**Kick-off: four-wheeled security patrol rover with charging dock**

The city's car-park operator has too few night guards for its covered decks. It is tendering for small rovers that patrol alone, show a guard what is there and return to charge. Bids are scored on price, and spares must be available for eight years. We plan 100 sets a year at a build cost of 4,500 euros, dock included.

**Driving**
- At least 3 km/h, and ramps of 20%, with 1 kg of the operator's own sensors aboard.
- Clears cable covers 30 mm high.
- Turns round in a 600 mm aisle and passes under pipes at 500 mm.
- Under 12 kg, so that one person can lift it.
- Emergency stop to ISO 13850: at rest within 300 mm, and held on the ramp without power.

**Watching**
- A steady, level 4K picture 120° to either side, from 20° below level to 80° above.
- Finds obstacles 10 m away, ahead and to both sides.
- People nearby can tell its state from any side.
- Uses the site's WLAN and LTE, and satellite position where the deck sides are open.

**Energy**
- 25.2 V lithium-ion, which the operator's workshop already handles.
- Three hours' patrol at an average of 60 W.
- Docks unaided and is full again within 5 hours.
- The dock fits a floor bay 450 by 450 mm, 350 mm high, and plugs into an earthed 230 V CEE 7/7 socket.

**Surroundings and upkeep**
- Under a roof, 0 to 30 °C, with dust and wet floors.
- Tyres and battery changed with hand tools.

We are a small-series builder with machining, sheet-metal, welding, 3D printing, coating and electronics assembly in house or nearby. Suppliers cover moulding, casting, extrusion, forging, rubber, foam and catalogue parts.

**Design reasoning**

**What the ramps and the tyres ask**

Rover and payload weigh 11 kg, or 108 N. A 20% ramp pulls back with 21 N, which is 0.74 N m a side at a tyre radius of 70 mm. Turning asks more. If the wheels on each side simply run against those on the other, the tyres scrub sideways. With a 240 mm wheelbase, a 258 mm track and a grip of 0.6, that takes 0.6 × 108 × 0.12 / 0.258 = 30 N, or 2.1 N m a side. For a drop off a kerb I take three times the weight on one wheel, 324 N.

**Turning inside 600 mm**

Steered front wheels would scrub less. At 35° of lock, though, the rear axle's middle runs on a radius of 240 / tan 35° = 343 mm, so the rover sweeps over a metre. Skid steering turns on the spot and sweeps about 485 mm. It needs no steering joints, and I pay for it in motor torque and tyre wear.

**Two motors for four wheels**

Four wheel motors would need four brakes and four driver channels. One motor a side, belted to both wheels, halves that, and the cost aim settles it.

Each is a 24 V, 65 W flat brushless motor on a 32:1 planetary head. At 81% efficiency it gives 0.13 × 32 × 0.81 = 3.4 N m, of which I rate 3, with 6 at peak. The output speed of 4800 / 32 = 150 rpm is 1.1 m/s at the tyre.

The units are 113 mm long, too long to lie end to end in a tub 174 mm wide inside. They lie side by side, 50 mm apart between axes, which leaves 6.5 mm between each 45 mm can and the gearhead beside it. A twin pulley drives two 5 mm pitch belts, 330 and 430 mm long. If one belt carries all 3 N m, it pulls 3 / 0.0223 = 135 N. The shaft's free end runs in a bearing cup on the tub wall, so the pulley is held on both sides.

**Axles that tension their own belts**

Idlers would add four pulleys with bearings. Instead each axle housing slides 1.5 mm either way in slots. An M4 jack screw sets the tension and backs the housing against belt pull.

The 10 mm axles are turned from stainless 303, because the floors are wet. Each runs in two sealed 6000 bearings behind a V-ring. The wheel's middle lies 18 mm outside the middle of the outer bearing, so the drop load gives 324 × 18 = 5.8 N m and 59 MPa, against a yield of about 205 MPa. There is no suspension. On uneven floors one wheel may go light, so turning and stopping must be tried there before release.

**Stopping without current**

Spring-applied brakes on the motors give 0.08 × 32 = 2.6 N m a side, against the 0.74 the ramp asks. The stop button drops two relays in series, which cut the motor supply, and cuts the current that holds the brakes off. The computer stays on. The mushroom sits in a dish on the right shoulder, 20 mm inside the side guard, so that furniture doesn't press it. It stays in reach when the rover is docked.

**A body without moulds**

A moulded hood looks tidy, but a tool at perhaps 30,000 euros over 300 rovers adds 100 euros to each. I fold the body from 5052 aluminium, laser cut and bent: 2 mm for the tub and deck, 1.5 mm for the shell, 3 mm for the guards. This asks for flat facets and bends that stop short of corners. The shell is seven panels, located for welding by 8 mm fingers.

Sixteen small shapes, many with bosses, funnels or curved pockets, are printed in PA12 and need no tools. The one small mould is for the dock's silicone stalk.

**Looking round, and up**

Four fixed cameras would cover the horizon but not the ceiling, and would send four streams. One camera on a three-axis gimbal covers both, except straight behind. It works through ±135° of pan and from 32° down to 92° up. Level decks would need only 20° and 80°, but an 11.3° ramp adds its own slope to both, and a tilt of 25° down and 90° up would fall 6.3° and 1.3° short there. Its ±30° of roll levels the picture when the rover crosses an 11° ramp.

The motors drive directly. Some 150 g at about 30 mm from the pan axis, brought to 90°/s in 0.1 s, asks 0.002 N m of a motor rated 0.008. Rubber mounts are there to damp wheel rumble.

A bought 12 m lidar stands ahead of the gimbal, and a depth camera in the nose covers the floor. The satellite antenna tops a mast at 392 mm. A ring of twelve lamps, under a clear cover, shows the rover's state.

**Backing onto a plug**

Bare contact plates on a wet floor get dirty, and a wireless pad costs more and wastes heat. I use a magnetic plug on a flexible stalk. A funnel in the rover's tail accepts it 15 mm off to either side and 4 mm up or down. A rear camera steers by a marker on the dock.

Only the rear wheels climb the dock's plate, so its apron can be short. A foam buffer meets the rear tyres at about the point where the plug seats. The mains parts stand on an earthed 1.5 mm metal floor, apart from the HDPE plate below.

**Current, heat and leads**

The 25.2 V, 10 Ah pack holds 252 Wh, and three hours at 60 W take 180. Our own power board carries the charge input, stop relays and converters, with keyed sockets throughout. On the dock the computer is shut down, which leaves 2.7 A for the pack.

A 40 mm fan draws air through a filtered vent. If it moves 2 litres a second, 60 W warms that air by about 25 K. The left motor's leads are clipped to the floor and run under both motors, clear of the belts. The leads to the gimbal's roll motor, tilt motor and camera pass through hollow motor shafts.

**Building and opening it**

The order is tub, axles, motors and belts, deck, battery, wheels and guards, then the electronics plate. The shell is fitted out on the bench and held by six screws from below. Its leads are long enough for it to be set down beside the tub, but eleven plugs have to come out.

The battery hangs on a tray under the deck opening. Reaching it takes 14 screws: six for the shell, four for the electronics plate and four for the tray. A tyre is bonded to its rim, so the whole wheel is changed: five screws for the guard and one M8 nut.

**Check against the brief**

- Speed: met, 1.1 m/s is 4 km/h.
- Ramp with 1 kg: met, 0.74 of 3 N m a side. Mounting the sensors: missed, as the roof has no ready points for them. It needs clinch nuts, placed where the load shades neither camera nor lidar and leaves the lamp ring in sight. Little of the roof is free, so whether 1 kg of sensors finds room there must be checked.
- Turning torque: 2.1 N m at a grip of 0.6. At 0.9 it is 3.2, above the rating but inside the peak.
- Cable covers: clearance met, 37.8 mm under the lowest screw heads. Climbing their edges is to be tested.
- Aisle and pipes: met, 485 mm swept and 419 mm high with the whip antennas up.
- Mass: 10 kg estimated, to be weighed.
- Stop: about 0.16 m downhill with the wheels locked at a grip of 0.6, plus 0.05 m for the relays. Below a grip of 0.45, which a wet ramp may give, it misses the 300 mm, so the controller must cap the downhill speed. The brakes have to stop the motors' rotors too, and what that adds must be worked out. To be tested, as is ISO 13850. That standard wants yellow behind the red button: the dish is white, a miss, and needs yellow paint. Holding on the ramp: met, 2.6 N m a side against 0.74.
- Camera range: met as angles, on the ramp too, which asks 20 + 11.3 = 31.3° down and 80 + 11.3 = 91.3° up of the tilt's 32 and 92. Missed as a picture: straight ahead at 20° down, the lidar head hides much of the lower half, and nose up on the ramp the middle as well. The depth camera covers that ground. The gimbal must stand high enough to see over the lidar and the roof's front edge, yet pass under the 500 mm pipes. For the middle of the picture alone, the tilt axis must stand at 285 + 144 × tan 31.3° = 373 mm to see straight ahead, and at 285 + 178 × tan 31.3° = 393 mm to see over a front corner of the roof that points up the ramp, 57 more than it does. Those corners hide the middle on level decks too, where seeing over them asks 285 + 178 × tan 20° = 350 mm. How much the lower half adds has to be worked out, and whether the pipes leave room for a whole picture depends on the lens's field; it may cost steadiness.
- Steady 4K picture: the camera module is 4K; steadiness is to be tested.
- Obstacles at 10 m: the lidar's 12 m rating covers them ahead and to the sides, for light-coloured things that reach its beam about 290 mm up. Its range on dark ones isn't shown, and must be had from the maker. Lower ones are left to the depth camera, to be tested. Gimbal, ring and mast shade it behind. Low things to the sides are missed, as the depth camera looks only ahead: each flank needs one too, which costs money and current. The computer's six USB ports are taken, so the two need a hub, and where they fit beside stop button and vents and still see the floor must be checked. Someone behind could be run into while the rover backs onto the dock. The controller is to hold it to 0.1 m/s there, which isn't in the model yet, and a touch doesn't stop it, which is a miss: the tail needs a contact strip that stops the motors. The strip must cover the rear tyres' width and stand out beyond them, as they reach 10 mm past the shell, yet not touch the dock before the plug seats. Low down it would meet the dock's buffer first, and above the buffer it would pass over a foot, so its height and shape have to be worked out.
- State visible from any side, radio and satellite reception: to be tested.
- 25.2 V lithium-ion: met. Three hours: met at a 60 W average. Everything on takes about 64 W, or 70 W with the flank cameras, before the motors and their brakes, so the patrol mix is to be tested.
- Recharge: 10 / 2.7 = 3.7 h plus the final taper, to be tested. Unaided docking: to be tested.
- Dock bay and mains: met, 388 mm wide over the cord grip, 406 deep and 318 high, with a CEE 7/7 plug.
- Dust and wet floors: wheel seals and vent filters are fitted, but the gaps round lidar, gimbal and hatch are open. It must stay under a roof. Dust inside and running at 0 and 30 °C: to be tested. On a 30 °C day the shell's air would reach about 55 °C and the computer's fins 81 °C, so the parts' ratings must be checked first.
- Hand tools: met, though a battery change is a bench job.
- Spares: bearings, belts, seals and screws are catalogue sizes, and our own sheet and printed parts can be remade from files. Motors, sensors and computer need a stock agreement, so eight years stays open.
- Build cost: not costed. Parts and work have to be priced against the 4,500 euros before release. Two motors for four wheels, the folded shell, printed small parts and bought wheels serve it.

**Open points**

The model that follows has none of these changes yet.

- Release waits for the contact strip, the flank cameras, the higher gimbal, the yellow dish, both speed limits, and the roof's nuts, whose holes are cut with the hood.

design.py (build123d, millimetres) builds the pieces and their assembly, and ends with product, the parts list, where each made piece names the folder of its shop programs. Its other words: bodies: what moves as one, the first standing still; joins: how the copies of a body hold; joints: a tree, each at 0 in the pose drawn; stops: copies that meet at the end of a range; couples: gears, screws, belts and cables; rolls: how it runs on the floor; cables: drawn only; order: each copy with the way it comes from, and how far; show: about six seconds of the product at work; along: threaded on before the wire is fixed; beside: lies by the product; in_place: wound, tied or threaded where it sits; yearly: how many are made in a year; spec: the ratings, loads, sizes and flows of such a product; drives: what moves each axis; tools: tool points with their payload. Part 1 of 4:

FILE: design.py
"""Four-wheeled skid-steer security patrol rover with its charging dock. The nose points to -y, and +x is the rover's left."""

import functools
import math

from build123d import *


# ------------------------------------------------------------------ sizes

# Sheet, holes and fasteners
plate, thin, bracket_t = 2, 1.5, 3  # thicknesses of the 5052 sheet
bracket_bend = 4  # inner radius; the two thinner sheets are bent at one thickness
# The sheet's cut edges are broken 0.3, by tumbling or on large blanks by brushing, and are drawn square
clear = {2: 2.4, 3: 3.4, 4: 4.5, 5: 5.5}  # clearance holes
clinch_hole = {3: 4.2, 4: 5.4}
standoff_hole = {3: 4.2, 4: 7.1}

# Running gear
wheelbase, track = 240, 258
tyre_d, tyre_w, shoulder_r, lug_h, tread_repeats = 140, 56, 12, 2.5, 9
axle_z = tyre_d / 2
rim_d, rim_w, rim_wall, rim_flange_d, spokes = 90, 48, 3, 98, 6

# Tub, deck plate and guards
tub_w, tub_floor, tub_top = 178, 40, 148
floor_half, top_half, tub_flange_x = 138, 134.5, 110
nose_tip = (181, 90)  # y and z of the fold in the nose and tail plates
tow_at, tow_d, tow_r = (176, 76), 5, 7  # tow eyes
end_tab_w, end_tab_at = 14, 40  # each end plate rests by a tab in a notch of either wall, so far above its fold
deck_top = tub_top + plate
deck_half, deck_notch_y, deck_ear_x = 167, -113, 146
deck_side_y, deck_tail = 100, (100, 181)
opening_w, opening_y = 176, (-59, 124)  # the battery lifts out on its tray, and the motors after it
deck_screw_x, deck_screw_ys = 101, (-95, 95)
guard_x, guard_flange_x, guard_y, guard_t = 172, 147, (-129, 103), bracket_t
guard_outline = [(-161, 131), (-161, 90), (-145, 66), (100, 62), (142, 76), (144, 104)]
guard_hole_z, guard_hole_ys, guard_slot = 109, (-30, -20, -10, 0), (-112, -42)
guard_screw = (155.5, -120)
post_ys, post_length, post_stud = (guard_hole_ys[0], guard_hole_ys[-1]), 80, 6

# Axle unit, measured outward from the tub's side wall
bearing_bore, bearing_od, bearing_w = 10, 26, 8  # 6000-2RS
bearing_zs, seat_d = (-2, 18), 10.004  # the middle of k5
seat_end = bearing_zs[1] + bearing_w
housing_d, housing_z, flange_d, flange_t = 32, (-5, 29), 60, 7  # the flange seats on the wall's bare metal
housing_pcd, lip_d, relief_d = 52, 14.5, 22
circlip_d, circlip_w = 27.2, 1.3  # groove for DIN 472 26 x 1.2
housing_seal, seal_groove = (39, 1.5), (2.1, 1.15)  # an O-ring round the pilot's slot, and its groove's width and depth: squeezed 23%, filled 73%
axle_ends, collar_d, collar_end, slip_d = (-34, 61), 13, 35, 9.97
clip_d, clip_w = 9.6, 1.1  # groove for DIN 471 10 x 1
take_up, nut_plate = 1.5, (45, 3)  # a housing slides so far either way to tension its belt, and is screwed to a tapped plate
jack_block, jack_pitch, jack_hole = (30, 10, 10), 19, 4.2  # on the motor's side of each housing, held by two screws in close holes
jack_gap, jack_rise, jack_length = 2, 4.5, 16  # its locked screw sets the tension, and bears belt pull and bumps on the flange's rim
flat_end, flat_depth = -5, 1
hub_af, hub_length, pin_d = 17, 10, 3  # 17 mm wheel hexagon
hub_end = collar_end + hub_length
stud_d, thread_start, rim_web = 8, 47.5, 4
outer_spacer, inner_spacer = (25.8, 22), (14, 10.2)  # outside and bore
spacer_length = bearing_zs[1] - bearing_zs[0] - bearing_w

# Drive: 5MGT belts of 330 and 430 on 28 teeth
motor_y, motor_face_x = -25, 50
motor_d, motor_pcd, motor_pilot, motor_shaft, motor_shaft_length = 42, 35, 25, 8, 36
gearhead_length, can_length, brake_length, encoder_length = 56, 28, 16, 13
can_d = 45  # the fixed cover over the flat brushless motor's outer rotor
bracket_w, bracket_foot, foot_holes = 46, 34, [(y, z) for y in (-16, 16) for z in (-14, -28)]
journal_d, cup_bearing = 6, (19, 6)  # the shaft's end runs in a 626-2RS, in a cup on the tub's wall
cup_d, cup_h, cup_flange, cup_pcd, cup_screw_hole, cup_hole = 24, 9.5, (42, 3), 33, 5, 12
teeth, belt_pitch, belt_w, belt_back = 28, 5, 9, 1.9
pulley_r = teeth * belt_pitch / math.tau - 0.57
pulley_w, pulley_hub, pulley_flange_d = 13, 7, 48
short_track, long_track = -26.5, -12.5  # middles of the belts: the long one passes outside the other motor's encoder
short_span, long_span = wheelbase / 2 + motor_y, wheelbase / 2 - motor_y

# Battery and electronics
battery_size, battery_y = (136, 150, 42), 20
tray_z, tray_w, tray_ear_x, tray_flange_half = 98, 162, 108, 68  # the tray hangs by its ears on the deck plate, 6 clear of either wall and 2 of the guard posts' studs
tray_lip_h, tray_lip_w, tray_screw_ys = 18, 100, (-25, 65)
strap_ys, strap_w, strap_t = (-35, 35), 20, 1.5
lead_xs, clip_ys, clip_drop, clip_bore = (-9, 0, 9), (-54, 54), 3.3, 4.2  # clips on the tub's floor take the left motor's leads aft under both motors, far from the belts
loom_at, loom_drop, loom_bore = (12, 90), 10, 13  # the clip under the roof that holds the shell's loom
shelf_size, shelf_y, shelf_post = (250, 146), 23, 18
shelf_z = tub_top + shelf_post
shelf_holes = [(x, y) for x in (-118, 118) for y in (-65, 65)]
board_t, board_post = 1.6, 8
board_z = shelf_z + board_post
# centre, size and hole pattern of each board
BOARDS = {"Computer": ((-62, -4), (100, 79), (86, 58)), "Controller": ((-35, 68), (60, 40), (52, 32)),
          "Satellite receiver": ((-90, 68), (40, 40), (32, 32)), "Router": ((62, -26), (80, 44), (72, 36)),
          "Power board": ((57, 49), (112, 88), (102, 78))}
driver_y, driver_size, driver_holes = 100, (76, 59), (40, 51)
fuse_at, fuse_pitch = (62, 140), 24
# the power board's sockets: the plug that each takes, its middle and its turn
SOCKETS = {"battery": ("Battery plug", 8, 35, 180), "switch": ("Switch plug", -12, 33, 0), "drive": ("Drive plug", 29, 35, 0), "shell": ("Shell plug", -48, 8, 270),
           "computer": ("Supply plug", -49, -24, 0), "router": ("Signal plug", -37, 13, 90), "control": ("Control plug", 48, -8, 90),
           "left brake": ("Signal plug", 48, 26, 90), "right brake": ("Signal plug", 48, 12, 90)}
XT60_PINS = [(s * 3.6, 0, 4.5) for s in (1, -1)]
# the large holes for their pins and pegs: place and diameter
SOCKET_HOLES = {"Battery plug": XT60_PINS, "Drive plug": XT60_PINS, "Switch plug": [hole for s in (1, -1) for hole in ((0, s * 2.85, 1.8), (s * 6.2, -3.2, 3))]}
sink_block, sink_fin, sink_pitch = (70, 45, 9), (0.8, 15), 3  # the computer's heat sink

# Shell: corners of its left half
seam, relief, sill_w = 0.1, 1, 18  # the gap left for welding, how far a bend stops short of a corner, and the sill
finger_w, finger_play, finger_proud = 8, 0.15, 0.25  # the fingers that locate the panels for welding, and are ground off with the seam
wall = 3  # of printed pieces
sill_gap, sill_spacer = 2, (8, 4.3)  # the spacers that the shell's screws clamp
roof, sill_z, nose_y, tail_y = 285, deck_top + sill_gap, -179, 180
roof_front, roof_rear = (107, -168, roof), (103, tail_y, roof)
brow_front, brow_rear = (127, nose_y, 265), (133, 172, 253)
cheek, jaw, chin = (138, nose_y, 242), (115, nose_y, 216), (111, -174, 193)
waist_front, waist_mid, waist_rear = (150, -137, 212), (154, -48, 211), (154, 118, 211)
sill_front, sill_rear, haunch, sill_tail = (167, -71, sill_z), (167, 91, sill_z), (162, 115, 177), (95, tail_y, sill_z)
shell_screws = [(s * x, y) for x, y in ((155.5, -41), (155.5, 41), (95, 164)) for s in (1, -1)]
shell_gasket_t = 3  # closed-cell foam, squeezed by a third
carrier_w, carrier_y = 116, (-137, 14)
hatch_y, hatch_w, hatch_radii, hatch_front, ledge = -60, 92, (95, 36), -112, 3  # an oval: the radii of its sides and its end
tab_at, tab_size, tab_inset = (51, -53), (23, 11), 6
lidar_y, lidar_d, lidar_top = -105, 49, 299
lidar_screw = (50, -99)  # button heads, as the sheet is too thin to countersink
lidar_base, lidar_holes, lidar_z = (56, 24), 43, 252
lidar_boss_z, lidar_bracket_x = 278, (35, 59)
eye_z, eye_size, eye_holes, eye_boss_x = 239, (124, 29, 26), 95, 70  # depth camera, M4 at 95
scallop, scallop_depth = [(-65, 11), (-73, -19), (73, -19), (65, 11)], 0.7
headlight, side_lamp_y, lamp_d = (100, 242), -8, 22
vent_outline = [(-64, 6), (81, 6), (84, 41), (75, 54), (-45, 54)]  # along y, and up the skirt
vent_slots = [start + 13 * k for start in (-43, 20) for k in range(4)]
vent_slot, vent_lean, vent_t = (38, 4.5, 30), 4, 3.5  # length, width and middle of a slot
filter_size, filter_t, fan_seat = (114, 38.6), 3, 14.5  # the fan stands 8 off the filter, and draws through all eight slots
filter_lip, filter_lip_x = (24, 2), 38  # the filter is tucked under four lips
plenum_size = (117, 42)  # the rim round the filter, which the fan's plate closes
fan_at, fan_size, fan_holes = (8, 30), 40, 32
ring_y, ring_d, ring_post, ring_screw_r, ring_gap, ring_leds, ring_led_r = 83, 102, 10, 32, 10, 12, 39
cover_d, cover_t = 120, 3
cover_notch_r = 46  # about the pan axis: the gimbal swings 6 clear of the cover, on top of its tolerances and its sway on the dampers
grommet_at, grommet_hole = (57, 54), 13  # wide enough to pass a USB plug
mast_y, mast_d, mast_top, mast_bore, mast_spigot, mast_screw_r = 163, 20, 376, 4, 6.2, 6.5
mast_plate_size = (120, 24)  # spreads a push on the mast over the roof
disc_d, disc_h, disc_crown, disc_screw_x = 100, 16, 72, 43
stub_at, whip_hinge = (77, 167), (146, 172, 172)
sma_d, sma_hole = 6.35, 6.5  # SMA 1/4-36
rear_eye_z = 245
stop_y, switch_y, button_z = 0, 95, 234  # on the right shoulder, which stays open when the rover is docked
well_size, well_depth, well_wall, well_rim = (90, 40), 15, 2, 3  # the stop's mushroom stands 7 out of a dish, and 20 inside the guard
funnel_z, funnel_size, funnel_ear = 170, (54, 27), 34

# Gimbal
pan_y, tilt_y, gimbal_z = -15, -24, 336
drum_d, pan_drum_d, hub_d, trim_d = 27, 31, 30, 41
trim_gap, trim_spigot = 2, 37.8  # the room that the pan drum sways in, and what locates the trim ring in the hatch
camera_size, camera_r, glass_d = (40, 40, 39), 8, 19
yoke_h, yoke_back, yoke_inner, yoke_outer, arm_w = 20, 39.5, 28, 42, 14
hub_y, roll_drum_y = (25.5, 39.5), (40, 55)  # behind the tilt axis
torquer_d, torquer_h, torquer_pcd, web = 21, 12, 13, 2.5  # gimbal motors and the walls that they stand on
pan_motor_z, roll_motor_y = 279, 34
torquer_pilot, pilot_depth, torquer_relief = 21.2, 3, 22.6  # a close seat for the half that is screwed in, and room round the other
cap_d, cap_t, channel_d, lead_hole, strip_play = 22, 1.5, 3.5, 4.4, 0.15
drum_seam, camera_seam, seam_groove = 9, 5.5, (0.6, 0.4)  # from a drum's end and from the camera's face; width and depth
pan_stop, roll_stop, tilt_stops = 140, 32, (-37, 97)  # hard stops just beyond the working ranges
lug_angle, lug_h, tilt_lug_at = 24, 3, -70  # the tilt lug stands so many degrees round from the rear
foot_z, foot_t, damper_h, damper_at, gimbal_board_holes = 264, 3, 8, (51, 18), 30
split_x, side_screws, module_size = -17.5, [(-11, 11.5), (-11, -11.5)], (22, 16, 22)
pivot_bore, pivot_bearing, pivot_seat = 4, (9, 4), 9.03  # a 684 bearing, bonded into its bored seat
pivot_d, pivot_length, pivot_hole = 3.99, 16, 3.9  # a g6 pin, tight in the yoke, slips into it, and stands proud under the cap to be pulled

# Dock
dock_at = (-20, 662)
dock_w, dock_h = 374, 317
dock_d = 176
apron, apron_t, groove_pitch, groove_w, groove_depth, apron_border = 227, 8, 10, 4, 1, 14
dock_floor = apron_t + thin  # box, back and mains parts stand on an earthed metal floor, which shuts them off from the plastic plate
head_hole = 8  # in the plate, for the heads of the screws under that floor
dock_flange, dock_screw_xs, dock_back_zs = 22, (-140, 0, 140), (50, 165, 280)
marker_at, marker_cell, marker_t = (-66, 263), 11, 0.5
marker_windows = [(1, 1, 1, 4), (3, 2, 3, 1), (3, 4, 3, 1), (2, 5, 1, 1), (5, 4, 1, 2)]  # column, row, width, height
buffer_section, buffer_length, buffer_mitre = [(0, 17), (-35, 20), (-35, 62), (-12, 95), (0, 95)], 350, 25
stalk_z, stalk_d, stalk_length, stalk_ribs, stalk_bore, stalk_hole, tip_d = 182, 17, 97, 11, 8, 15, 13  # its root stands 4 high, so that its sagging tip meets the funnel of the rover on the plate
gland_at, charger_at, charger_size, charger_holes = (150, 28), (20, 88), (129, 97, 30), (100, 60)
dock_board_at, dock_board_holes = (-90, 170), (52, 32)
earth_at, floor_earth_at, box_earth_ats = (130, 70), (140, 45), [(105, 12), (82, 12)]  # a stud on the back and one on the floor; on the box one for the cord's earth and one for bonding
tag_t, tag_length = 0.8, 14
cord_d, cord_squeeze, clamp_at, clamp_size, clamp_pitch = 6.5, 1, (122, 130), (10, 26, 10), 17  # the saddle that pinches the mains cord to the metal floor
top_notch_d = 7
dock_foot, foot_pocket, foot_ys = (20, 3), (19.5, 2), (-205, -95, 120)  # rubber feet, in line with the rover's wheels

# ------------------------------------------------------------------ helpers

UP, DOWN = (Align.CENTER, Align.CENTER, Align.MIN), (Align.CENTER, Align.CENTER, Align.MAX)
FLIP = Rot(180, 0, 0)


def frame(origin, way, across=None):
    """A place whose z axis points along way."""
    return Location(Plane(origin, x_dir=across, z_dir=way))


def rise(z):
    return Pos(0, 0, z)


def circle_of(diameter, count, start=0):
    return [Rot(0, 0, start + 360 * k / count) * Pos(diameter / 2, 0, 0) for k in range(count)]


def corners(w, h):
    return [Pos(x * w / 2, y * h / 2, 0) for x in (-1, 1) for y in (-1, 1)]


def each(places, *within):
    """Every one of within, at every one of places."""
    return [place * inner for place in places for inner in within]


def other_side(point):
    return (-point[0], *point[1:])


def turned(*profile):
    """A solid of revolution about z, from points (radius, z)."""
    with BuildPart() as part:
        with BuildSketch(Plane.XZ):
            Polygon(*profile, align=None)
        revolve(axis=Axis.Z)
    return part.part


def ring(outside, bore, length, edge=0.0):
    """A plain ring that stands on z = 0."""
    with BuildPart() as part:
        Cylinder(outside / 2, length, align=UP)
        Hole(bore / 2)
        if edge:
            chamfer(part.edges().filter_by(GeomType.CIRCLE), edge)
    return part.part


def folded(points, thickness, radius):
    """The section of a bent sheet: points run along one face, and the metal lies to their left."""
    points = [Vector(*p) for p in points]
    ways = [(b - a).normalized() for a, b in zip(points, points[1:])]
    normals = [Vector(-w.Y, w.X) for w in ways]
    mitres = [normals[0], *((a + b) / (1 + a.dot(b)) for a, b in zip(normals, normals[1:])), normals[-1]]
    far = [p + m * thickness for p, m in zip(points, mitres)]
    to_left = [a.cross(b).Z > 0 for a, b in zip(ways, ways[1:])]
    with BuildSketch() as section:
        Polygon(*points, *reversed(far), align=None)
        for corner, opposite, left in zip(points[1:], far[1:], to_left):
            fillet(section.vertices().sort_by_distance(corner)[0], radius + thickness * left)
            fillet(section.vertices().sort_by_distance(opposite)[0], radius + thickness * (not left))
    return section.sketch


def rounded(points, radius):
    with BuildSketch() as outline:
        Polygon(*points, align=None)
        fillet(outline.vertices(), radius)
    return outline.sketch


def rods(places, diameter, length):
    """Cylinders that reach from each place along its -z: bosses, or the tools for holes."""
    rod = Solid.make_cylinder(diameter / 2, length, Plane.XY.offset(-length))
    return [rod.moved(place) for place in places]


def mirrored(piece):
    with BuildPart() as other:
        add(piece)
        mirror(about=Plane.YZ, mode=Mode.REPLACE)
    return other.part


def band(points, width, short=0.0):
    """The strip of that width along a channel's middle line, which stops short of either end."""
    points = [Vector(*p) for p in points]
    first, last = (a + (b - a).normalized() * short for a, b in (points[:2], points[:-3:-1]))
    with BuildSketch() as strip:
        with BuildLine():
            FilletPolyline(first, *points[1:-1], last, radius=5)
        trace(line_width=width)
    return strip.sketch


def sector(inner, outer, height, start, end):
    """Part of a ring that stands on z = 0, between two angles from +x."""
    with BuildPart() as part:
        with BuildSketch(Plane.XZ.rotated((0, 0, start))):
            with Locations((inner, 0)):
                Rectangle(outer - inner, height, align=Align.MIN)
        revolve(axis=Axis.Z, revolution_arc=end - start)
    return part.part


# ------------------------------------------------------------------ frames

SIDES = [Location(), Rot(0, 0, 180)]  # the right drive is the left one, turned round
OUTWARD = dict(way=(1, 0, 0), across=(0, 0, 1))
# left front, left rear, right rear, right front; the first and the third have the short belts
WHEELS = each(SIDES, *(frame((tub_w / 2, y, axle_z), **OUTWARD) for y in (-wheelbase / 2, wheelbase / 2)))
MOTORS = each(SIDES, frame((motor_face_x, motor_y, axle_z), **OUTWARD))
CUPS = each(SIDES, frame((tub_w / 2, motor_y, axle_z), **OUTWARD))
TRACKS = [short_track, long_track] * 2
HOUSING_BOLTS, CUP_BOLTS = circle_of(housing_pcd, 4, 45), circle_of(cup_pcd, 3)
JACKS = [wheel * Rot(0, 0, turn) * Pos(0, flange_d / 2 + jack_gap + jack_block[1] / 2, 0) for wheel, turn in zip(WHEELS, (180, 0) * 2)]  # y points to the motor
JACK_BOLTS = [Pos(s * jack_pitch / 2, 0, jack_block[2]) for s in (1, -1)]
JACK_THREAD = frame((0, jack_block[1] / 2, jack_rise), (0, 1, 0), (1, 0, 0))
FOOT_BOLTS = [frame((tub_floor - axle_z, y, z), (-1, 0, 0)) for y, z in foot_holes]
POSTS = [frame((s * tub_w / 2, y, guard_hole_z), (s, 0, 0)) for s in (1, -1) for y in post_ys]
TRAY_BOLTS = [Pos(s * deck_screw_x, y, deck_top + plate) for s in (1, -1) for y in tray_screw_ys]
DECK_BOLTS = [Pos(s * deck_screw_x, y, deck_top) for s in (1, -1) for y in deck_screw_ys]
GUARD_BOLTS = [Pos(s * guard_screw[0], guard_screw[1], deck_top) for s in (1, -1)]
SHELL_SEATS = [Pos(x, y, sill_z + thin) for x, y in shell_screws]
DRIVER = Pos(0, driver_y, tub_floor + board_post)
SHELF = Pos(0, shelf_y, shelf_z)
BOARD_AT = {name: Pos(*centre, board_z) for name, (centre, _, _) in BOARDS.items()}
BOARD_POSTS = [Pos(*centre, 0) * corner for centre, _, holes in BOARDS.values() for corner in corners(*holes)]
FUSE_BOLTS = [Pos(fuse_at[0] + s * fuse_pitch / 2, fuse_at[1] + 11, deck_top) for s in (-1, 1)]


def facet(a, b, c):
    """The plane of one of the shell's facets, looking outward."""
    a, b, c = Vector(a), Vector(b), Vector(c)
    normal = (b - a).cross(c - a).normalized()
    return Plane(a, z_dir=normal if normal.dot(a - Vector(0, 0, eye_z)) > 0 else -normal)


def both(*points):
    return [facet(*points), facet(*map(other_side, points))]


# the facets on the middle line, then the left and right one of each pair
ROOF, SILL = Plane.XY.offset(roof), Plane((0, 0, sill_z), z_dir=(0, 0, -1))
NOSE, TAIL = Plane((0, nose_y, eye_z), (1, 0, 0), (0, -1, 0)), Plane((0, tail_y, eye_z), z_dir=(0, 1, 0))
FOREHEAD, JAW, BELLY = facet(roof_front, other_side(roof_front), brow_front), facet(jaw, other_side(jaw), chin), facet(chin, other_side(chin), sill_front)
BROWS, FLANKS, SKIRTS = both(roof_front, roof_rear, brow_front), both(brow_front, brow_rear, waist_rear), both(waist_rear, sill_front, sill_rear)
CHEEKS, UPPER_ARCHES, LOWER_ARCHES = both(waist_front, waist_mid, sill_front), both(jaw, cheek, sill_front), both(jaw, chin, sill_front)
HAUNCHES, HIPS, HEELS = both(brow_rear, haunch, sill_tail), both(brow_rear, waist_rear, haunch), both(haunch, sill_rear, sill_tail)
# Finger joints: two facets, the ends of their seam, and how far along it each joint lies
FINGERS = [(JAW, NOSE, jaw, other_side(jaw), (0.08, 0.92)), (SILL, BELLY, sill_front, other_side(sill_front), (0.2, 0.8)), (SILL, TAIL, sill_tail, other_side(sill_tail), (0.2, 0.8))]
for k, side in enumerate((tuple, other_side)):
    FINGERS += [(CHEEKS[k], FLANKS[k], side(waist_front), side(waist_mid), (0.1, 0.7)), (HAUNCHES[k], TAIL, side(sill_tail), side(brow_rear), (0.25, 0.7)),
                (SILL, SKIRTS[k], side(sill_front), side(sill_rear), (0.45,)), (SILL, HEELS[k], side(sill_rear), side(sill_tail), (0.5,))]
VENT = frame((sill_front[0], 0, sill_z), SKIRTS[0].z_dir, (0, 1, 0))
RIGHT_VENT = frame((-sill_front[0], 0, sill_z), SKIRTS[1].z_dir, (0, -1, 0))
FAN_PLATE = VENT * Pos(*fan_at, -fan_seat) * FLIP
FAN = FAN_PLATE * rise(thin)
LAMPS = [frame((s * headlight[0], nose_y, headlight[1]), (0, -1, 0)) for s in (1, -1)]
LAMPS += [frame(brow.from_local_coords((*tuple(brow.to_local_coords(Vector(s * 115.5, side_lamp_y, 274)))[:2], 0)), brow.z_dir) for s, brow in zip((1, -1), BROWS)]
EYE = Location(NOSE) * rise(-1.5)
EYE_BACK = EYE * rise(-eye_size[2]) * FLIP
EYE_SEATS = [EYE_BACK * Pos(s * eye_boss_x, 0, 0) for s in (-1, 1)]
TABS = [Pos(s * tab_at[0], tab_at[1], roof) * Rot(0, 0, 90 - 90 * s) for s in (1, -1)]
LIDAR_BOLTS = [Pos(s * lidar_screw[0], lidar_screw[1], roof) for s in (1, -1)]
RING = Pos(0, ring_y, roof - thin + ring_post)
RING_HOLES = circle_of(2 * ring_screw_r, 3, 60)
RING_PORT = RING * frame((ring_d / 2, 0, -1.7), (1, 0, 0), (0, 1, 0))
GROMMET = Pos(*grommet_at, roof)
MAST = Pos(0, mast_y, roof)
MAST_HOLES = circle_of(2 * mast_screw_r, 3, 30)
DISC = Pos(0, mast_y, mast_top)
DISC_HOLES = [Pos(s * disc_screw_x, 0, 0) for s in (1, -1)]
whip_reach = HAUNCHES[0].to_local_coords(Vector(whip_hinge)).Z
AERIALS = [frame(Vector(hinge) - n * whip_reach, n, Vector(0, 0, 1) - n * n.Z) for hinge, n in zip((whip_hinge, other_side(whip_hinge)), (p.z_dir for p in HAUNCHES))] + [Pos(*stub_at, roof)]
REAR_EYE = frame((0, tail_y, rear_eye_z), (0, 1, 0), (1, 0, 0))
WELL, SWITCH = (frame(FLANKS[1].intersect(Axis((0, y, button_z), (1, 0, 0))), FLANKS[1].z_dir, (0, 1, 0)) for y in (stop_y, switch_y))
STOP = WELL * rise(-well_depth)
LOOM = Pos(*loom_at, roof - thin)
FUNNEL = frame((0, tail_y, funnel_z), (0, 1, 0), (1, 0, 0))
FUNNEL_SEATS = [FUNNEL * Pos(s * funnel_ear, 0, -thin) for s in (1, -1)]
FOOT = Pos(0, pan_y, foot_z)
DAMPERS = each([FOOT * rise(foot_t + damper_h)], *(corner * FLIP for corner in corners(2 * damper_at[0], 2 * damper_at[1])))
GIMBAL_BOARD = FOOT * rise(-8 - board_t)
GIMBAL = Pos(0, tilt_y, gimbal_z)
# the bases of the pan, roll and tilt motors, with z toward their bells
TORQUERS = [Pos(0, pan_y, pan_motor_z) * Rot(0, 0, -90), GIMBAL * frame((0, roll_motor_y + torquer_h, 0), (0, -1, 0), (0, 0, 1)), GIMBAL * frame((yoke_inner, 0, 0), (-1, 0, 0), (0, -1, 0))]
TORQUER_HOLES = circle_of(torquer_pcd, 3)
BELLS = [base * Rot(0, 0, turn) for base, turn in zip(TORQUERS, (0, -30, 0))]
BELL_FACES = each(BELLS, rise(torquer_h))
pan_top = pan_motor_z + torquer_h + 9
# pan drum, roll hub, roll drum, tilt drum, pivot drum
CAPS = [Pos(0, pan_y, pan_top), *each([GIMBAL], frame((0, hub_y[0], 0), (0, -1, 0)), frame((0, roll_drum_y[1], 0), (0, 1, 0)), *(frame((s * yoke_outer, 0, 0), (s, 0, 0)) for s in (1, -1)))]
DOCK = Pos(*dock_at, dock_foot[1] - foot_pocket[1])
DOCK_FEET = [Pos(s * track / 2, y, foot_pocket[1]) for s in (1, -1) for y in foot_ys]
DOCK_BACK = frame((0, dock_d, 0), (0, -1, 0), (1, 0, 0))  # on the back panel's outside, looking in
DOCK_FLOOR_BOLTS = [Pos(x, y, 0) * FLIP for y in (dock_flange - 8, dock_d - dock_flange + 8) for x in dock_screw_xs]
DOCK_BACK_BOLTS = [DOCK_BACK * Pos(s * (dock_w / 2 - dock_flange + 8), z, 0) * FLIP for s in (1, -1) for z in dock_back_zs]
CHARGER, DOCK_BOARD = Pos(*charger_at, dock_floor) * Rot(0, 0, 90), DOCK_BACK * Pos(*dock_board_at, thin + board_post)
CHARGER_BOLTS = each([CHARGER * rise(-thin)], *(corner * FLIP for corner in corners(*charger_holes)))
STALK = frame((0, 0, stalk_z), (0, -1, 0), (1, 0, 0))
EARTHS = [DOCK_BACK * Pos(*earth_at, 0), *(Pos(*at, dock_floor) for at in box_earth_ats), Pos(*floor_earth_at, apron_t)]
CLAMP = Pos(*clamp_at, dock_floor)
CLAMP_HOLES = [Pos(0, s * clamp_pitch / 2, 0) * FLIP for s in (1, -1)]
CLAMP_BOLTS = each([CLAMP * rise(-thin)], *CLAMP_HOLES)
GLAND = frame((dock_w / 2, *gland_at), (1, 0, 0))

# Plugs: width, thickness and depth of the nose, then width, thickness and length of the grip
PLUGS = {"USB plug": (8.3, 2.5, 5, 12, 6, 12), "Signal plug": (10, 4, 5, 11, 5, 4), "Coax plug": (2.4, 2.4, 3, 3.4, 3.4, 9),
         "Head plug": (10, 0.9, 1.4, 11, 1, 1.2), "Axis plug": (7, 1.2, 1.6, 8, 1.4, 1.2), "Motor plug": (11.7, 3.6, 5, 13.3, 5.2, 6), "Encoder plug": (10, 3, 4, 11, 4, 4),
         "Battery plug": (13, 6, 7, 15.5, 8, 8), "Drive plug": (13, 6, 7, 15.5, 8, 9), "Switch plug": (5, 10.5, 8, 7, 12.5, 12),
         "Shell plug": (18, 6.5, 7, 19, 8.3, 7), "Supply plug": (3.6, 6.5, 7, 4.6, 8.3, 7), "Control plug": (14, 3.4, 5, 16, 5, 4)}
socket_top, socket_grip = board_t + 6.5, 0.04  # a socket is so much narrower than its plug


def sockets_up(plug, y, **xs):
    return {name: (plug, Pos(x, y, socket_top)) for name, x in xs.items()}


# The mouths of the sockets on each bought unit
PORTS = {"Computer": sockets_up("USB plug", -33, rear=-30, depth=-15, lidar=0, ring=30) | sockets_up("USB plug", 33, satellite=-30, controller=-15) | sockets_up("Signal plug", 33, network=5, power=25),
         "Controller": sockets_up("USB plug", -15, host=-12) | sockets_up("Control plug", -15, power=10) | sockets_up("Signal plug", 15, router=0, driver=14),
         "Satellite receiver": sockets_up("USB plug", -15, host=0) | sockets_up("Coax plug", 14, aerial=0),
         "Router": sockets_up("Signal plug", 10, network=-28, gimbal=-14, power=0, controller=14) | sockets_up("Coax plug", -15, right=-20, stub=0, left=20),
         "Motor driver": sockets_up("Signal plug", 15, control=-12) | sockets_up("Motor plug", -6, left=-9, right=9) | sockets_up("Encoder plug", 4, left_encoder=-9, right_encoder=9)
         | sockets_up("Drive plug", 17, supply=6),
         "Power board": {name: (plug, Pos(x, y, board_t + PLUGS[plug][2] + 2) * Rot(0, 0, turn)) for name, (plug, x, y, turn) in SOCKETS.items()},
         "Gimbal board": sockets_up("Head plug", -2, head=0) | sockets_up("Axis plug", 6, pan=0) | sockets_up("Axis plug", 2, roll=0) | sockets_up("Axis plug", -6, tilt=0)
         | {name: ("Signal plug", Pos(x, 0, -6.5) * Rot(0, 0, 90) * FLIP) for name, x in (("power", 7), ("network", -7))},
         "Lidar base": {"host": ("Signal plug", frame((0, lidar_base[0] / 2 + 2, 8), (0, 1, 0), (1, 0, 0)))},
         "Depth camera": {"host": ("USB plug", Pos(-20, 0, -eye_size[2]) * FLIP)},
         "Gearmotor": {"power": ("Motor plug", frame((0, can_d / 2 + 5.5, -gearhead_length - can_length / 2), (0, 1, 0), (0, 0, 1)))},
         "Brake": {"coil": ("Signal plug", frame((0, motor_d / 2 + 4, -gearhead_length - can_length - brake_length / 2), (0, 1, 0), (0, 0, 1)))},
         "Encoder": {"signal": ("Encoder plug", frame((0, motor_d / 2 + 5, -gearhead_length - can_length - brake_length - encoder_length / 2), (0, 1, 0), (0, 0, 1)))},
         "Battery": {"power": ("Battery plug", frame((11, battery_size[1] / 2, 28), (0, 1, 0), (1, 0, 0)))},
         "Dock board": sockets_up("Signal plug", -10, supply=12, stalk=-12)}


def plug_nose(kind, less=0):
    """The keyed section of a plug."""
    w, t = (size - less for size in PLUGS[kind][:2])
    with BuildSketch() as section:
        if kind == "Coax plug":
            Circle(w / 2)
        elif kind == "USB plug":
            SlotOverall(w, t)
        else:
            Rectangle(w, t)
            chamfer(section.vertices().group_by(Axis.Y)[-1], min(w, t) / 3)
    return section.sketch


def with_sockets(body, unit):
    """A bought unit's body with its sockets."""
    with BuildPart() as part:
        add(body)
        for kind, mouth in PORTS[unit].values():
            w, t, depth = PLUGS[kind][:3]
            with Locations(mouth):
                Box(w + 2.4, t + 2.4, max(depth + 1, 6.5), align=DOWN)
            extrude(mouth * plug_nose(kind, socket_grip), amount=-depth, mode=Mode.SUBTRACT)
    return part.part


# ------------------------------------------------------------------ chassis


END_PLATE = [(floor_half + 1.6, tub_floor + 0.8), nose_tip, (top_half - 3.2, tub_top - 0.2)]
END_SLOPE = (Vector(0, *END_PLATE[2]) - Vector(0, *nose_tip)).normalized()
END_TAB = frame(Vector(0, *nose_tip) + END_SLOPE * end_tab_at, END_SLOPE.cross(Vector(1, 0, 0)), (1, 0, 0))


def make_tub():
    half, bend_z = tub_w / 2, tub_floor + 2 * plate
    with BuildPart() as tub:
        with BuildSketch(Plane.XZ):
            add(folded([(-tub_flange_x, tub_top - plate), (-half, tub_top - plate), (-half, tub_floor), (half, tub_floor), (half, tub_top - plate), (tub_flange_x, tub_top - plate)], plate, plate))
        extrude(amount=nose_tip[0] + tow_r, both=True)
        with BuildSketch(Plane.YZ) as side:
            Polygon((0, tub_floor), (floor_half, tub_floor), (floor_half, bend_z), (floor_half + 5, bend_z), (tow_at[0] - 12, tow_at[1] - tow_r), (tow_at[0] + tow_r, tow_at[1] - tow_r),
                    (tow_at[0] + tow_r, nose_tip[1] - 2), (top_half, tub_top - 2 * plate), (top_half, tub_top), (0, tub_top), align=None)
            fillet(side.vertices().group_by(Axis.X)[-1], tow_r)
            with Locations(tow_at):
                Circle(tow_d / 2, mode=Mode.SUBTRACT)
            mirror(about=Plane.YZ)
        extrude(amount=tub_flange_x, both=True, mode=Mode.INTERSECT)
        with BuildSketch(Plane.XY.offset(tub_top)):
            Polygon((half + 5, top_half), (tub_flange_x, -deck_notch_y), (tub_flange_x, top_half), align=None)
            mirror(about=Plane.YZ)
            mirror(about=Plane.XZ)
        extrude(amount=-plate, mode=Mode.SUBTRACT)
        for wheel in WHEELS:
            with BuildSketch(Plane(wheel)):
                SlotCenterToCenter(2 * take_up, housing_d + 0.4, rotation=90)
                with Locations(*(bolt.position for bolt in HOUSING_BOLTS)):
                    SlotCenterToCenter(2 * take_up, clear[4], rotation=90)
            extrude(amount=-plate, mode=Mode.SUBTRACT)
        with Locations(*each(SIDES, END_TAB)):
            Box(tub_w, end_tab_w + finger_play, 2 * plate, mode=Mode.SUBTRACT)
        add(rods(CUPS, cup_hole, plate) + rods(each(CUPS, *CUP_BOLTS) + POSTS, clinch_hole[4], plate) + rods(each(JACKS, *JACK_BOLTS), clinch_hole[4], jack_block[2] + plate)
            + rods(each(MOTORS, *FOOT_BOLTS), clear[4], plate) + rods(DECK_BOLTS + TRAY_BOLTS, clinch_hole[4], 3 * plate)
            + rods(each([Pos(0, driver_y, tub_floor + plate)], *corners(*driver_holes)), standoff_hole[3], plate), mode=Mode.SUBTRACT)
    return tub.part


def make_end_plate():  # the same plate closes the tail
    with BuildPart() as end:
        with BuildSketch(Plane.YZ):
            add(folded(END_PLATE, plate, plate))
        extrude(amount=tub_w / 2 - plate - 0.05, both=True)
        with Locations(END_TAB):
            Box(tub_w, end_tab_w, plate, align=DOWN)
    return end.part


def deck_opening():
    with BuildSketch() as opening:
        with Locations((0, sum(opening_y) / 2)):
            RectangleRounded(opening_w, opening_y[1] - opening_y[0], 6)
    return opening.sketch


def make_deck_plate():
    edge = [(tub_w / 2 + 5, -top_half), (tub_flange_x, deck_notch_y), (deck_ear_x - 8, deck_notch_y), (deck_ear_x, guard_y[0]), (deck_half, guard_y[0]), (deck_half, deck_side_y), deck_tail]
    with BuildPart() as deck:
        with BuildSketch():
            add(rounded(edge + [other_side(p) for p in reversed(edge)], 3))
            add(deck_opening(), mode=Mode.SUBTRACT)
            for places, d in (([tuple(p.position)[:2] for p in DECK_BOLTS + TRAY_BOLTS + GUARD_BOLTS] + shell_screws, clear[4]), ([tuple(p.position)[:2] for p in FUSE_BOLTS], clinch_hole[3]),
                              ([(x, y + shelf_y) for x, y in shelf_holes], standoff_hole[4])):
                with Locations(*places):
                    Circle(d / 2, mode=Mode.SUBTRACT)
        extrude(amount=plate)
    return deck.part


def make_left_guard():
    bend_z = tub_top - guard_t - bracket_bend
    with BuildPart() as guard:
        with BuildSketch(Plane.XZ):
            add(folded([(guard_x, tub_floor), (guard_x, tub_top), (guard_flange_x, tub_top)], guard_t, bracket_bend))
        extrude(amount=nose_tip[0], both=True)
        with BuildSketch(Plane.YZ) as side:
            Polygon((guard_y[0], tub_top), (guard_y[0], bend_z), *guard_outline, (guard_y[1], bend_z), (guard_y[1], tub_top), align=None)
            fillet([v for v in side.vertices() if v.Y < bend_z - 1], 8)
            with Locations((sum(guard_slot) / 2, guard_hole_z - 2)):
                SlotCenterToCenter(guard_slot[1] - guard_slot[0], 5, mode=Mode.SUBTRACT)
            with Locations(*((y, guard_hole_z) for y in guard_hole_ys)):
                Circle(clear[4] / 2, mode=Mode.SUBTRACT)
        extrude(amount=guard_x, mode=Mode.INTERSECT)
        add(rods(GUARD_BOLTS[:1], clinch_hole[4], plate + guard_t) + rods([Pos(x, y, tub_top) for x, y in shell_screws if x > guard_flange_x], clear[4], guard_t), mode=Mode.SUBTRACT)
    return guard.part


def make_right_guard():
    return mirrored(make_left_guard())


def make_battery_tray():
    half_w, half_l, depth = tray_w / 2, battery_size[1] / 2 + plate + 0.2, deck_top - tray_z
    with BuildPart() as tray:
        with BuildSketch():
            RectangleRounded(2 * (half_w - 2 * plate), 2 * (half_l - 2 * plate), 3)
        extrude(amount=plate)
        with BuildSketch(Plane.XZ):
            add(folded([(-tray_ear_x, depth), (-half_w, depth), (-half_w, 0), (half_w, 0), (half_w, depth), (tray_ear_x, depth)], plate, plate))
        extrude(amount=tray_flange_half, both=True)
        fillet(tray.edges().filter_by(Axis.Z).filter_by(lambda e: abs(e.center().X) > tray_ear_x - 0.1), 4)
        with BuildSketch(Plane.YZ):
            add(folded([(-half_l, tray_lip_h), (-half_l, 0), (half_l, 0), (half_l, tray_lip_h)], plate, plate))
        extrude(amount=tray_lip_w / 2, both=True)
        with BuildSketch():
            with Locations(*((s * (battery_size[0] / 2 + strap_t / 2), y) for s in (1, -1) for y in strap_ys)):
                SlotCenterToCenter(strap_w, 4, rotation=90)
        extrude(amount=plate, mode=Mode.SUBTRACT)
        add(rods([Pos(0, -battery_y, -tray_z) * p for p in TRAY_BOLTS], clear[4], plate), mode=Mode.SUBTRACT)
    return tray.part


def make_electronics_plate():
    with BuildPart() as shelf:
        with BuildSketch():
            RectangleRounded(*shelf_size, 6)
            with Locations(*shelf_holes):
                Circle(clear[4] / 2, mode=Mode.SUBTRACT)
            with Locations(*(Pos(0, -shelf_y, 0) * p for p in BOARD_POSTS)):
                Circle(standoff_hole[3] / 2, mode=Mode.SUBTRACT)
            for name in ("Computer", "Power board"):
                with Locations((BOARDS[name][0][0], BOARDS[name][0][1] - shelf_y)):
                    with GridLocations(14, 0, 5, 1):
                        SlotOverall(44, 7, rotation=90, mode=Mode.SUBTRACT)
        extrude(amount=thin)
    return shelf.part


# ------------------------------------------------------------------ drive

lead_in = 0.5
AXLE_INNER = [(slip_d / 2 - lead_in, axle_ends[0]), (slip_d / 2, axle_ends[0] + lead_in), (slip_d / 2, bearing_zs[0] - 0.5), (seat_d / 2, bearing_zs[0]),
              (seat_d / 2, seat_end), (collar_d / 2 - 0.3, seat_end), (collar_d / 2, seat_end + 0.3)]
AXLE_OUTER = [(collar_d / 2, collar_end - lead_in), (collar_d / 2 - lead_in, collar_end), (slip_d / 2, collar_end), (slip_d / 2, hub_end - 1), (slip_d / 2 - lead_in, hub_end - lead_in),
              (stud_d / 2, hub_end - lead_in), (stud_d / 2, axle_ends[1] - 1), (stud_d / 2 - 1, axle_ends[1])]
pin_z = collar_end + hub_length / 2


def make_axle():
    with BuildPart() as axle:
        with BuildSketch(Plane.XZ):
            Polygon((0, axle_ends[0]), *AXLE_INNER, *AXLE_OUTER, (0, axle_ends[1]), align=None)
            with Locations((clip_d / 2, bearing_zs[0])):
                Rectangle(2, clip_w, align=(Align.MIN, Align.MAX), mode=Mode.SUBTRACT)
        revolve(axis=Axis.Z)
        with Locations((bearing_bore / 2 - flat_depth, 0, axle_ends[0])):
            Box(2, bearing_bore, flat_end - axle_ends[0], align=(Align.MIN, Align.CENTER, Align.MIN), mode=Mode.SUBTRACT)
        with Locations((0, 0, pin_z)):
            Cylinder(pin_d / 2, collar_d, rotation=(0, 90, 0), mode=Mode.SUBTRACT)
    return axle.part


HOUSING_BARREL = [(housing_d / 2 - lead_in, housing_z[1]), (housing_d / 2, housing_z[1] - lead_in), (housing_d / 2, flange_t), (flange_d / 2 - lead_in, flange_t), (flange_d / 2, flange_t - lead_in)]
HOUSING_PILOT = [(housing_d / 2 - lead_in, housing_z[0]), (housing_d / 2, housing_z[0] + lead_in), (housing_d / 2, 0), (flange_d / 2 - lead_in, 0), (flange_d / 2, lead_in)]
HOUSING_BORE = [(bearing_od / 2 + lead_in, housing_z[0]), (bearing_od / 2, housing_z[0] + lead_in), (bearing_od / 2, seat_end), (relief_d / 2, seat_end), (relief_d / 2, seat_end + 1),
                (lip_d / 2, seat_end + 1), (lip_d / 2, housing_z[1])]


def make_bearing_housing():
    with BuildPart() as housing:
        with BuildSketch(Plane.XZ):
            Polygon(*HOUSING_BARREL, *reversed(HOUSING_PILOT), *HOUSING_BORE, align=None)
            with Locations((0, bearing_zs[0])):
                Rectangle(circlip_d / 2, circlip_w, align=(Align.MIN, Align.MAX), mode=Mode.SUBTRACT)
            with Locations((housing_seal[0] / 2, 0)):
                Rectangle(*seal_groove, align=Align.MIN, mode=Mode.SUBTRACT)
        revolve(axis=Axis.Z)
        with Locations(*HOUSING_BOLTS):
            Hole(clear[4] / 2)
    return housing.part


def make_jack_block():
    with BuildPart() as block:
        Box(*jack_block, align=UP)
        with Locations(*JACK_BOLTS):
            Hole(jack_hole / 2)
        with Locations(JACK_THREAD):
            Hole(4 / 2)
    return block.part


spacer_edge = 0.3


def make_outer_spacer():
    return ring(*outer_spacer, spacer_length, spacer_edge)


def make_inner_spacer():
    return ring(*inner_spacer, spacer_length, spacer_edge)


def make_nut_plate():
    with BuildPart() as nuts:
        with BuildSketch():
            RectangleRounded(nut_plate[0], nut_plate[0], 4)
            Circle(housing_d / 2 + 0.2, mode=Mode.SUBTRACT)
            with Locations(*HOUSING_BOLTS):
                Circle(4 / 2, mode=Mode.SUBTRACT)
        extrude(amount=nut_plate[1])
    return nuts.part


CUP_OUTSIDE = [(cup_d / 2 - lead_in, cup_h), (cup_d / 2, cup_h - lead_in), (cup_d / 2, cup_flange[1]), (cup_flange[0] / 2 - lead_in, cup_flange[1]), (cup_flange[0] / 2, cup_flange[1] - lead_in)]
CUP_BORE = [(cup_bearing[0] / 2 + lead_in, 0), (cup_bearing[0] / 2, lead_in), (cup_bearing[0] / 2, cup_bearing[1]), (cup_bearing[0] / 2 - 2, cup_bearing[1]), (cup_bearing[0] / 2 - 2, cup_bearing[1] + 1.5)]


def make_bearing_cup():  # it centres itself on the motor's journal before its screws are tightened
    with BuildPart() as cup:
        with BuildSketch(Plane.XZ):
            Polygon((0, cup_h), *CUP_OUTSIDE, (cup_flange[0] / 2, 0), *CUP_BORE, (0, CUP_BORE[-1][1]), align=None)
        revolve(axis=Axis.Z)
        with Locations(*CUP_BOLTS):
            Hole(cup_screw_hole / 2)
    return cup.part


hub_pin_hole = 3.1


def make_wheel_hub():
    with BuildPart() as hub:
        with BuildSketch():
            RegularPolygon(hub_af / 2, 6, major_radius=False)
        extrude(amount=hub_length)
        with BuildSketch(Plane.XZ):
            Polygon((bearing_bore / 2 + lead_in, 0), (hub_af / 2, 0), (hub_af / 2 + 1.5, 1), (hub_af / 2 + 1.5, hub_length - 1), (hub_af / 2, hub_length), (bearing_bore / 2 + lead_in, hub_length),
                    (bearing_bore / 2, hub_length - lead_in), (bearing_bore / 2, lead_in), align=None)
        revolve(axis=Axis.Z, mode=Mode.INTERSECT)
        with Locations((0, 0, hub_length / 2)):
            Cylinder(hub_pin_hole / 2, 2 * hub_af, rotation=(90, 0, 0), mode=Mode.SUBTRACT)
    return hub.part


def make_motor_bracket():
    floor = tub_floor + plate - axle_z
    with BuildPart() as bracket:
        with BuildSketch(Plane.XZ):
            add(folded([(bracket_w / 2, bracket_t), (floor, bracket_t), (floor, -bracket_foot)], bracket_t, bracket_bend))
        extrude(amount=bracket_w / 2, both=True)
        fillet(bracket.edges().filter_by(Axis.Z).group_by(Axis.X)[-1], 6)
        add(rods([rise(bracket_t)], motor_pilot + 0.2, bracket_t) + rods(each([rise(bracket_t)], *circle_of(motor_pcd, 4, 45)), clear[4], bracket_t)
            + rods(FOOT_BOLTS, clinch_hole[4], plate + bracket_t), mode=Mode.SUBTRACT)
    return bracket.part


# ------------------------------------------------------------------ shell


@functools.cache
def hull(inset):
    """The faceted body of the shell, or with an inset the room inside it."""
    with BuildPart() as body:
        with Locations((0, (nose_y + tail_y) / 2, (sill_z + roof) / 2)):
            Box(2 * guard_x, tail_y - nose_y - 2 * inset, roof - sill_z - 2 * inset)
        for plane in (FOREHEAD, JAW, BELLY, *BROWS, *FLANKS, *SKIRTS, *CHEEKS, *HAUNCHES, *HIPS, *HEELS):
            split(bisect_by=plane.offset(-inset), keep=Keep.BOTTOM)
        for upper, lower in zip(UPPER_ARCHES, LOWER_ARCHES):  # two facets that meet in a hollow crease
            wedge = Solid.make_box(600, 600, 200, upper.offset(-inset).shift_origin(upper.offset(-inset).from_local_coords((-300, -300, 0))))
            add(wedge.split(lower.offset(-inset), keep=Keep.TOP), mode=Mode.SUBTRACT)
    return body.part


def fingers(plane):
    """A facet's share of the finger joints, as (width, reach past the seam, place in its plane, is it a finger or the gap for one)."""
    for first, second, start, end, fractions in FINGERS:
        if plane is first or plane is second:
            other = second if plane is first else first
            along, angle = plane.z_dir.cross(other.z_dir).normalized(), math.radians(plane.z_dir.get_angle(other.z_dir))
            onward = along.cross(plane.z_dir)
            reach = (finger_proud + thin * min(math.cos(angle), 0)) / math.sin(angle)
            for fraction in fractions:
                near = Vector(start) + (Vector(end) - Vector(start)) * fraction
                near -= plane.z_dir * (near - plane.origin).dot(plane.z_dir)
                near += onward * (other.origin - near).dot(other.z_dir) / onward.dot(other.z_dir)
                for k in (-1, 0, 1):
                    place = Location(plane).inverse() * frame(near + along * k * finger_w, plane.z_dir, onward)
                    if (k == 0) == (plane is first):
                        yield finger_w - finger_play, reach, place, True
                    elif math.cos(angle) > 0.01:  # from a right angle on, the edge stands far enough back as it is
                        yield finger_w + finger_play, -reach * math.cos(angle) - thin * math.sin(angle) - seam, place, False


def facet_plate(plane):
    # The sheet behind one facet. Its square edges leave a groove at each seam, which the weld fills
    outside, inside = (max(hull(inset).faces(), key=lambda f: f.normal_at().dot(plane.z_dir)).translate(plane.z_dir * inset) for inset in (0, thin))
    with BuildPart() as sheet:
        with BuildSketch(plane):
            add(plane.to_local_coords(outside))
            add(plane.to_local_coords(inside), mode=Mode.INTERSECT)
            offset(amount=-seam / 2, kind=Kind.INTERSECTION)
            for width, reach, place, is_finger in fingers(plane):
                with Locations(place * Pos(reach, 0, 0)):
                    Rectangle(2 * thin, width, align=(Align.MAX if is_finger else Align.MIN, Align.CENTER), mode=Mode.ADD if is_finger else Mode.SUBTRACT)
        extrude(amount=-thin)
    return sheet.part


def faceted(*creases):
    """Facets of the shell folded from one blank, with a bend between each pair of planes."""
    plates, bends = {id(plane): facet_plate(plane) for pair in creases for plane in pair}, []
    for a, b in creases:
        along, angle = a.z_dir.cross(b.z_dir).normalized(), a.z_dir.get_angle(b.z_dir)
        onward = along.cross(a.z_dir)
        inset_a, inset_b = a.offset(-2 * thin), b.offset(-2 * thin)
        centre = inset_a.origin + onward * (inset_b.origin - inset_a.origin).dot(b.z_dir) / onward.dot(b.z_dir)
        spans = []
        for plane, way in ((a, onward), (b, b.z_dir.cross(along))):
            plates[id(plane)] = plates[id(plane)].split(Plane(centre, z_dir=way), keep=Keep.BOTTOM)
            spans.append([(Vector(v) - centre).dot(along) for v in plates[id(plane)].vertices() if abs((Vector(v) - centre).dot(way)) < 1e-4])
        start, end = max(map(min, spans)) + relief, min(map(max, spans)) - relief
        section = Face.make_rect(end - start, thin, Plane(centre + along * (start + end) / 2 + a.z_dir * 1.5 * thin, along, onward))
        bends.append(Solid.revolve(section, angle, Axis(centre, along)))
    with BuildPart() as folded_up:
        add([*plates.values(), *bends])
    return folded_up.part


def sill_outline(inset):
    edge = [p[:2] for p in (sill_front, sill_rear, sill_tail)]
    with BuildSketch() as outline:
        Polygon(*edge, *(other_side(p) for p in reversed(edge)), align=None)
        offset(amount=-inset, kind=Kind.INTERSECTION)
        fillet(outline.vertices(), 4)
    return outline.sketch


def hatch_outline(grow):
    side, end = hatch_radii
    with BuildSketch() as outline:
        for s, mode in ((1, Mode.ADD), (-1, Mode.INTERSECT)):
            with Locations((s * (side - hatch_w / 2), hatch_y)):
                Circle(side + grow, mode=mode)
        fillet(outline.vertices().sort_by(Axis.Y)[-1], end + grow)
        with Locations((0, hatch_front - grow)):
            Rectangle(hatch_w, hatch_w, align=(Align.CENTER, Align.MAX), mode=Mode.SUBTRACT)
    return outline.sketch


def bezel_outline(grow):
    with BuildSketch() as outline:
        SlotOverall(eye_size[0] + 8, eye_size[1] + 8)
        add(rounded(scallop, 3))
        if grow:
            offset(amount=grow)
    return outline.sketch

def make_hood():
    folds = [(ROOF, FOREHEAD), (FOREHEAD, NOSE), (ROOF, TAIL), *((ROOF, brow) for brow in BROWS), *zip(BROWS, FLANKS), *zip(FLANKS, SKIRTS)]
    with BuildPart() as hood:
        add(faceted(*folds))
        with BuildSketch(ROOF):
            add(hatch_outline(0.3))
            with Locations((0, lidar_y)):
                Circle(lidar_d / 2 + 1)
        with BuildSketch(NOSE):
            add(bezel_outline(0.3))
        with BuildSketch(Plane(FUNNEL)):
            SlotOverall(funnel_size[0] + 0.6, funnel_size[1] + 0.6)
        with BuildSketch(Plane(WELL)):
            SlotOverall(well_size[0] + 0.8, well_size[1] + 0.8)
        for s, vent in ((1, VENT), (-1, RIGHT_VENT)):
            with BuildSketch(Plane(vent)):
                add(rounded([(s * u, v) for u, v in vent_outline][::s], 5))
                offset(amount=0.4)
        extrude(amount=-thin, mode=Mode.SUBTRACT)
        holes = ((TABS + LIDAR_BOLTS + each([MAST], *MAST_HOLES) + each(FUNNEL_SEATS, rise(thin)), clear[3]), (each([Pos(0, ring_y, roof)], *RING_HOLES), standoff_hole[3]),
                 ([MAST], mast_spigot + 0.4), ([GROMMET], grommet_hole), (AERIALS[2:], sma_hole), (LAMPS, 10.4), ([REAR_EYE], 16.3), ([SWITCH], 19.3))
        add([rod for places, d in holes for rod in rods(places, d, thin)], mode=Mode.SUBTRACT)
    return hood.part


def make_chin():
    return faceted((BELLY, JAW), *((BELLY, arch) for arch in LOWER_ARCHES))


def make_left_cheek():
    return faceted((CHEEKS[0], UPPER_ARCHES[0]))


def make_right_cheek():
    return mirrored(make_left_cheek())


def make_left_haunch():
    with BuildPart() as corner:
        add(faceted((HAUNCHES[0], HIPS[0]), (HAUNCHES[0], HEELS[0])))
        add(rods(AERIALS[:1], sma_hole, thin), mode=Mode.SUBTRACT)
    return corner.part


def make_right_haunch():
    return mirrored(make_left_haunch())


def make_sill():  # its holes are drilled, and its nuts pressed in, after welding
    with BuildPart() as sill:
        add(facet_plate(SILL))
        with BuildSketch(Plane.XY.offset(sill_z)):
            add(sill_outline(sill_w))
            with Locations((0, mast_y)):  # lets a driver reach the mast's screws
                Circle(7.5)
        extrude(amount=thin, mode=Mode.SUBTRACT)
        add(rods(SHELL_SEATS, clinch_hole[4], thin), mode=Mode.SUBTRACT)
    return sill.part


def make_sensor_carrier():  # under the roof: the hatch's ledge, and bosses for tabs, dampers and lidar
    top = roof - thin
    with BuildPart() as carrier:
        with BuildSketch(Plane.XY.offset(top)):
            with Locations((0, sum(carrier_y) / 2)):
                RectangleRounded(carrier_w, carrier_y[1] - carrier_y[0], 7)
            add(hatch_outline(-ledge), mode=Mode.SUBTRACT)
            with Locations((0, lidar_y)):
                Circle(lidar_d / 2 + 1, mode=Mode.SUBTRACT)
        extrude(amount=-wall)
        add(rods([Pos(p.position.X, p.position.Y, top) for p in TABS + DAMPERS], 9, top - DAMPERS[0].position.Z) + rods(each(LIDAR_BOLTS, rise(-thin)), 11, top - lidar_boss_z))
        add(rods(each(TABS, rise(-thin)) + DAMPERS, 4, 7.5) + rods(LIDAR_BOLTS, clear[3], roof - lidar_boss_z), mode=Mode.SUBTRACT)
    return carrier.part


def make_camera_bezel():
    home = Location(NOSE).inverse()
    with BuildPart() as bezel:
        extrude(rise(-scallop_depth) * bezel_outline(0), amount=-thin)
        with BuildSketch(Plane.XY.offset(-thin)):  # flange
            RectangleRounded(2 * eye_boss_x + 22, 43, 4)
        extrude(amount=-wall)
        add(rods(each([home], *EYE_SEATS), 9, eye_size[2] - 1))
        with BuildSketch(Plane.XY.offset(-scallop_depth)):
            SlotOverall(eye_size[0] + 6, eye_size[1] + 6)
        with BuildSketch(Plane.XY.offset(-scallop_depth - 2)):
            SlotOverall(eye_size[0] + 0.6, eye_size[1] + 0.6)
        loft(mode=Mode.SUBTRACT)
        with BuildSketch():
            SlotOverall(eye_size[0] + 0.6, eye_size[1] + 0.6)
        extrude(amount=-thin - wall, mode=Mode.SUBTRACT)
        add(rods(each([home], *EYE_SEATS), 4, 7.5), mode=Mode.SUBTRACT)
    return bezel.part


def make_shell_gasket():
    with BuildPart() as gasket:
        with BuildSketch():
            add(sill_outline(2))
            add(sill_outline(sill_w), mode=Mode.SUBTRACT)
            add(deck_opening(), mode=Mode.SUBTRACT)
            with Locations(*shell_screws):
                Circle(sill_spacer[0] / 2 - 0.15, mode=Mode.SUBTRACT)  # grips the spacer
        extrude(amount=shell_gasket_t)
    return gasket.part
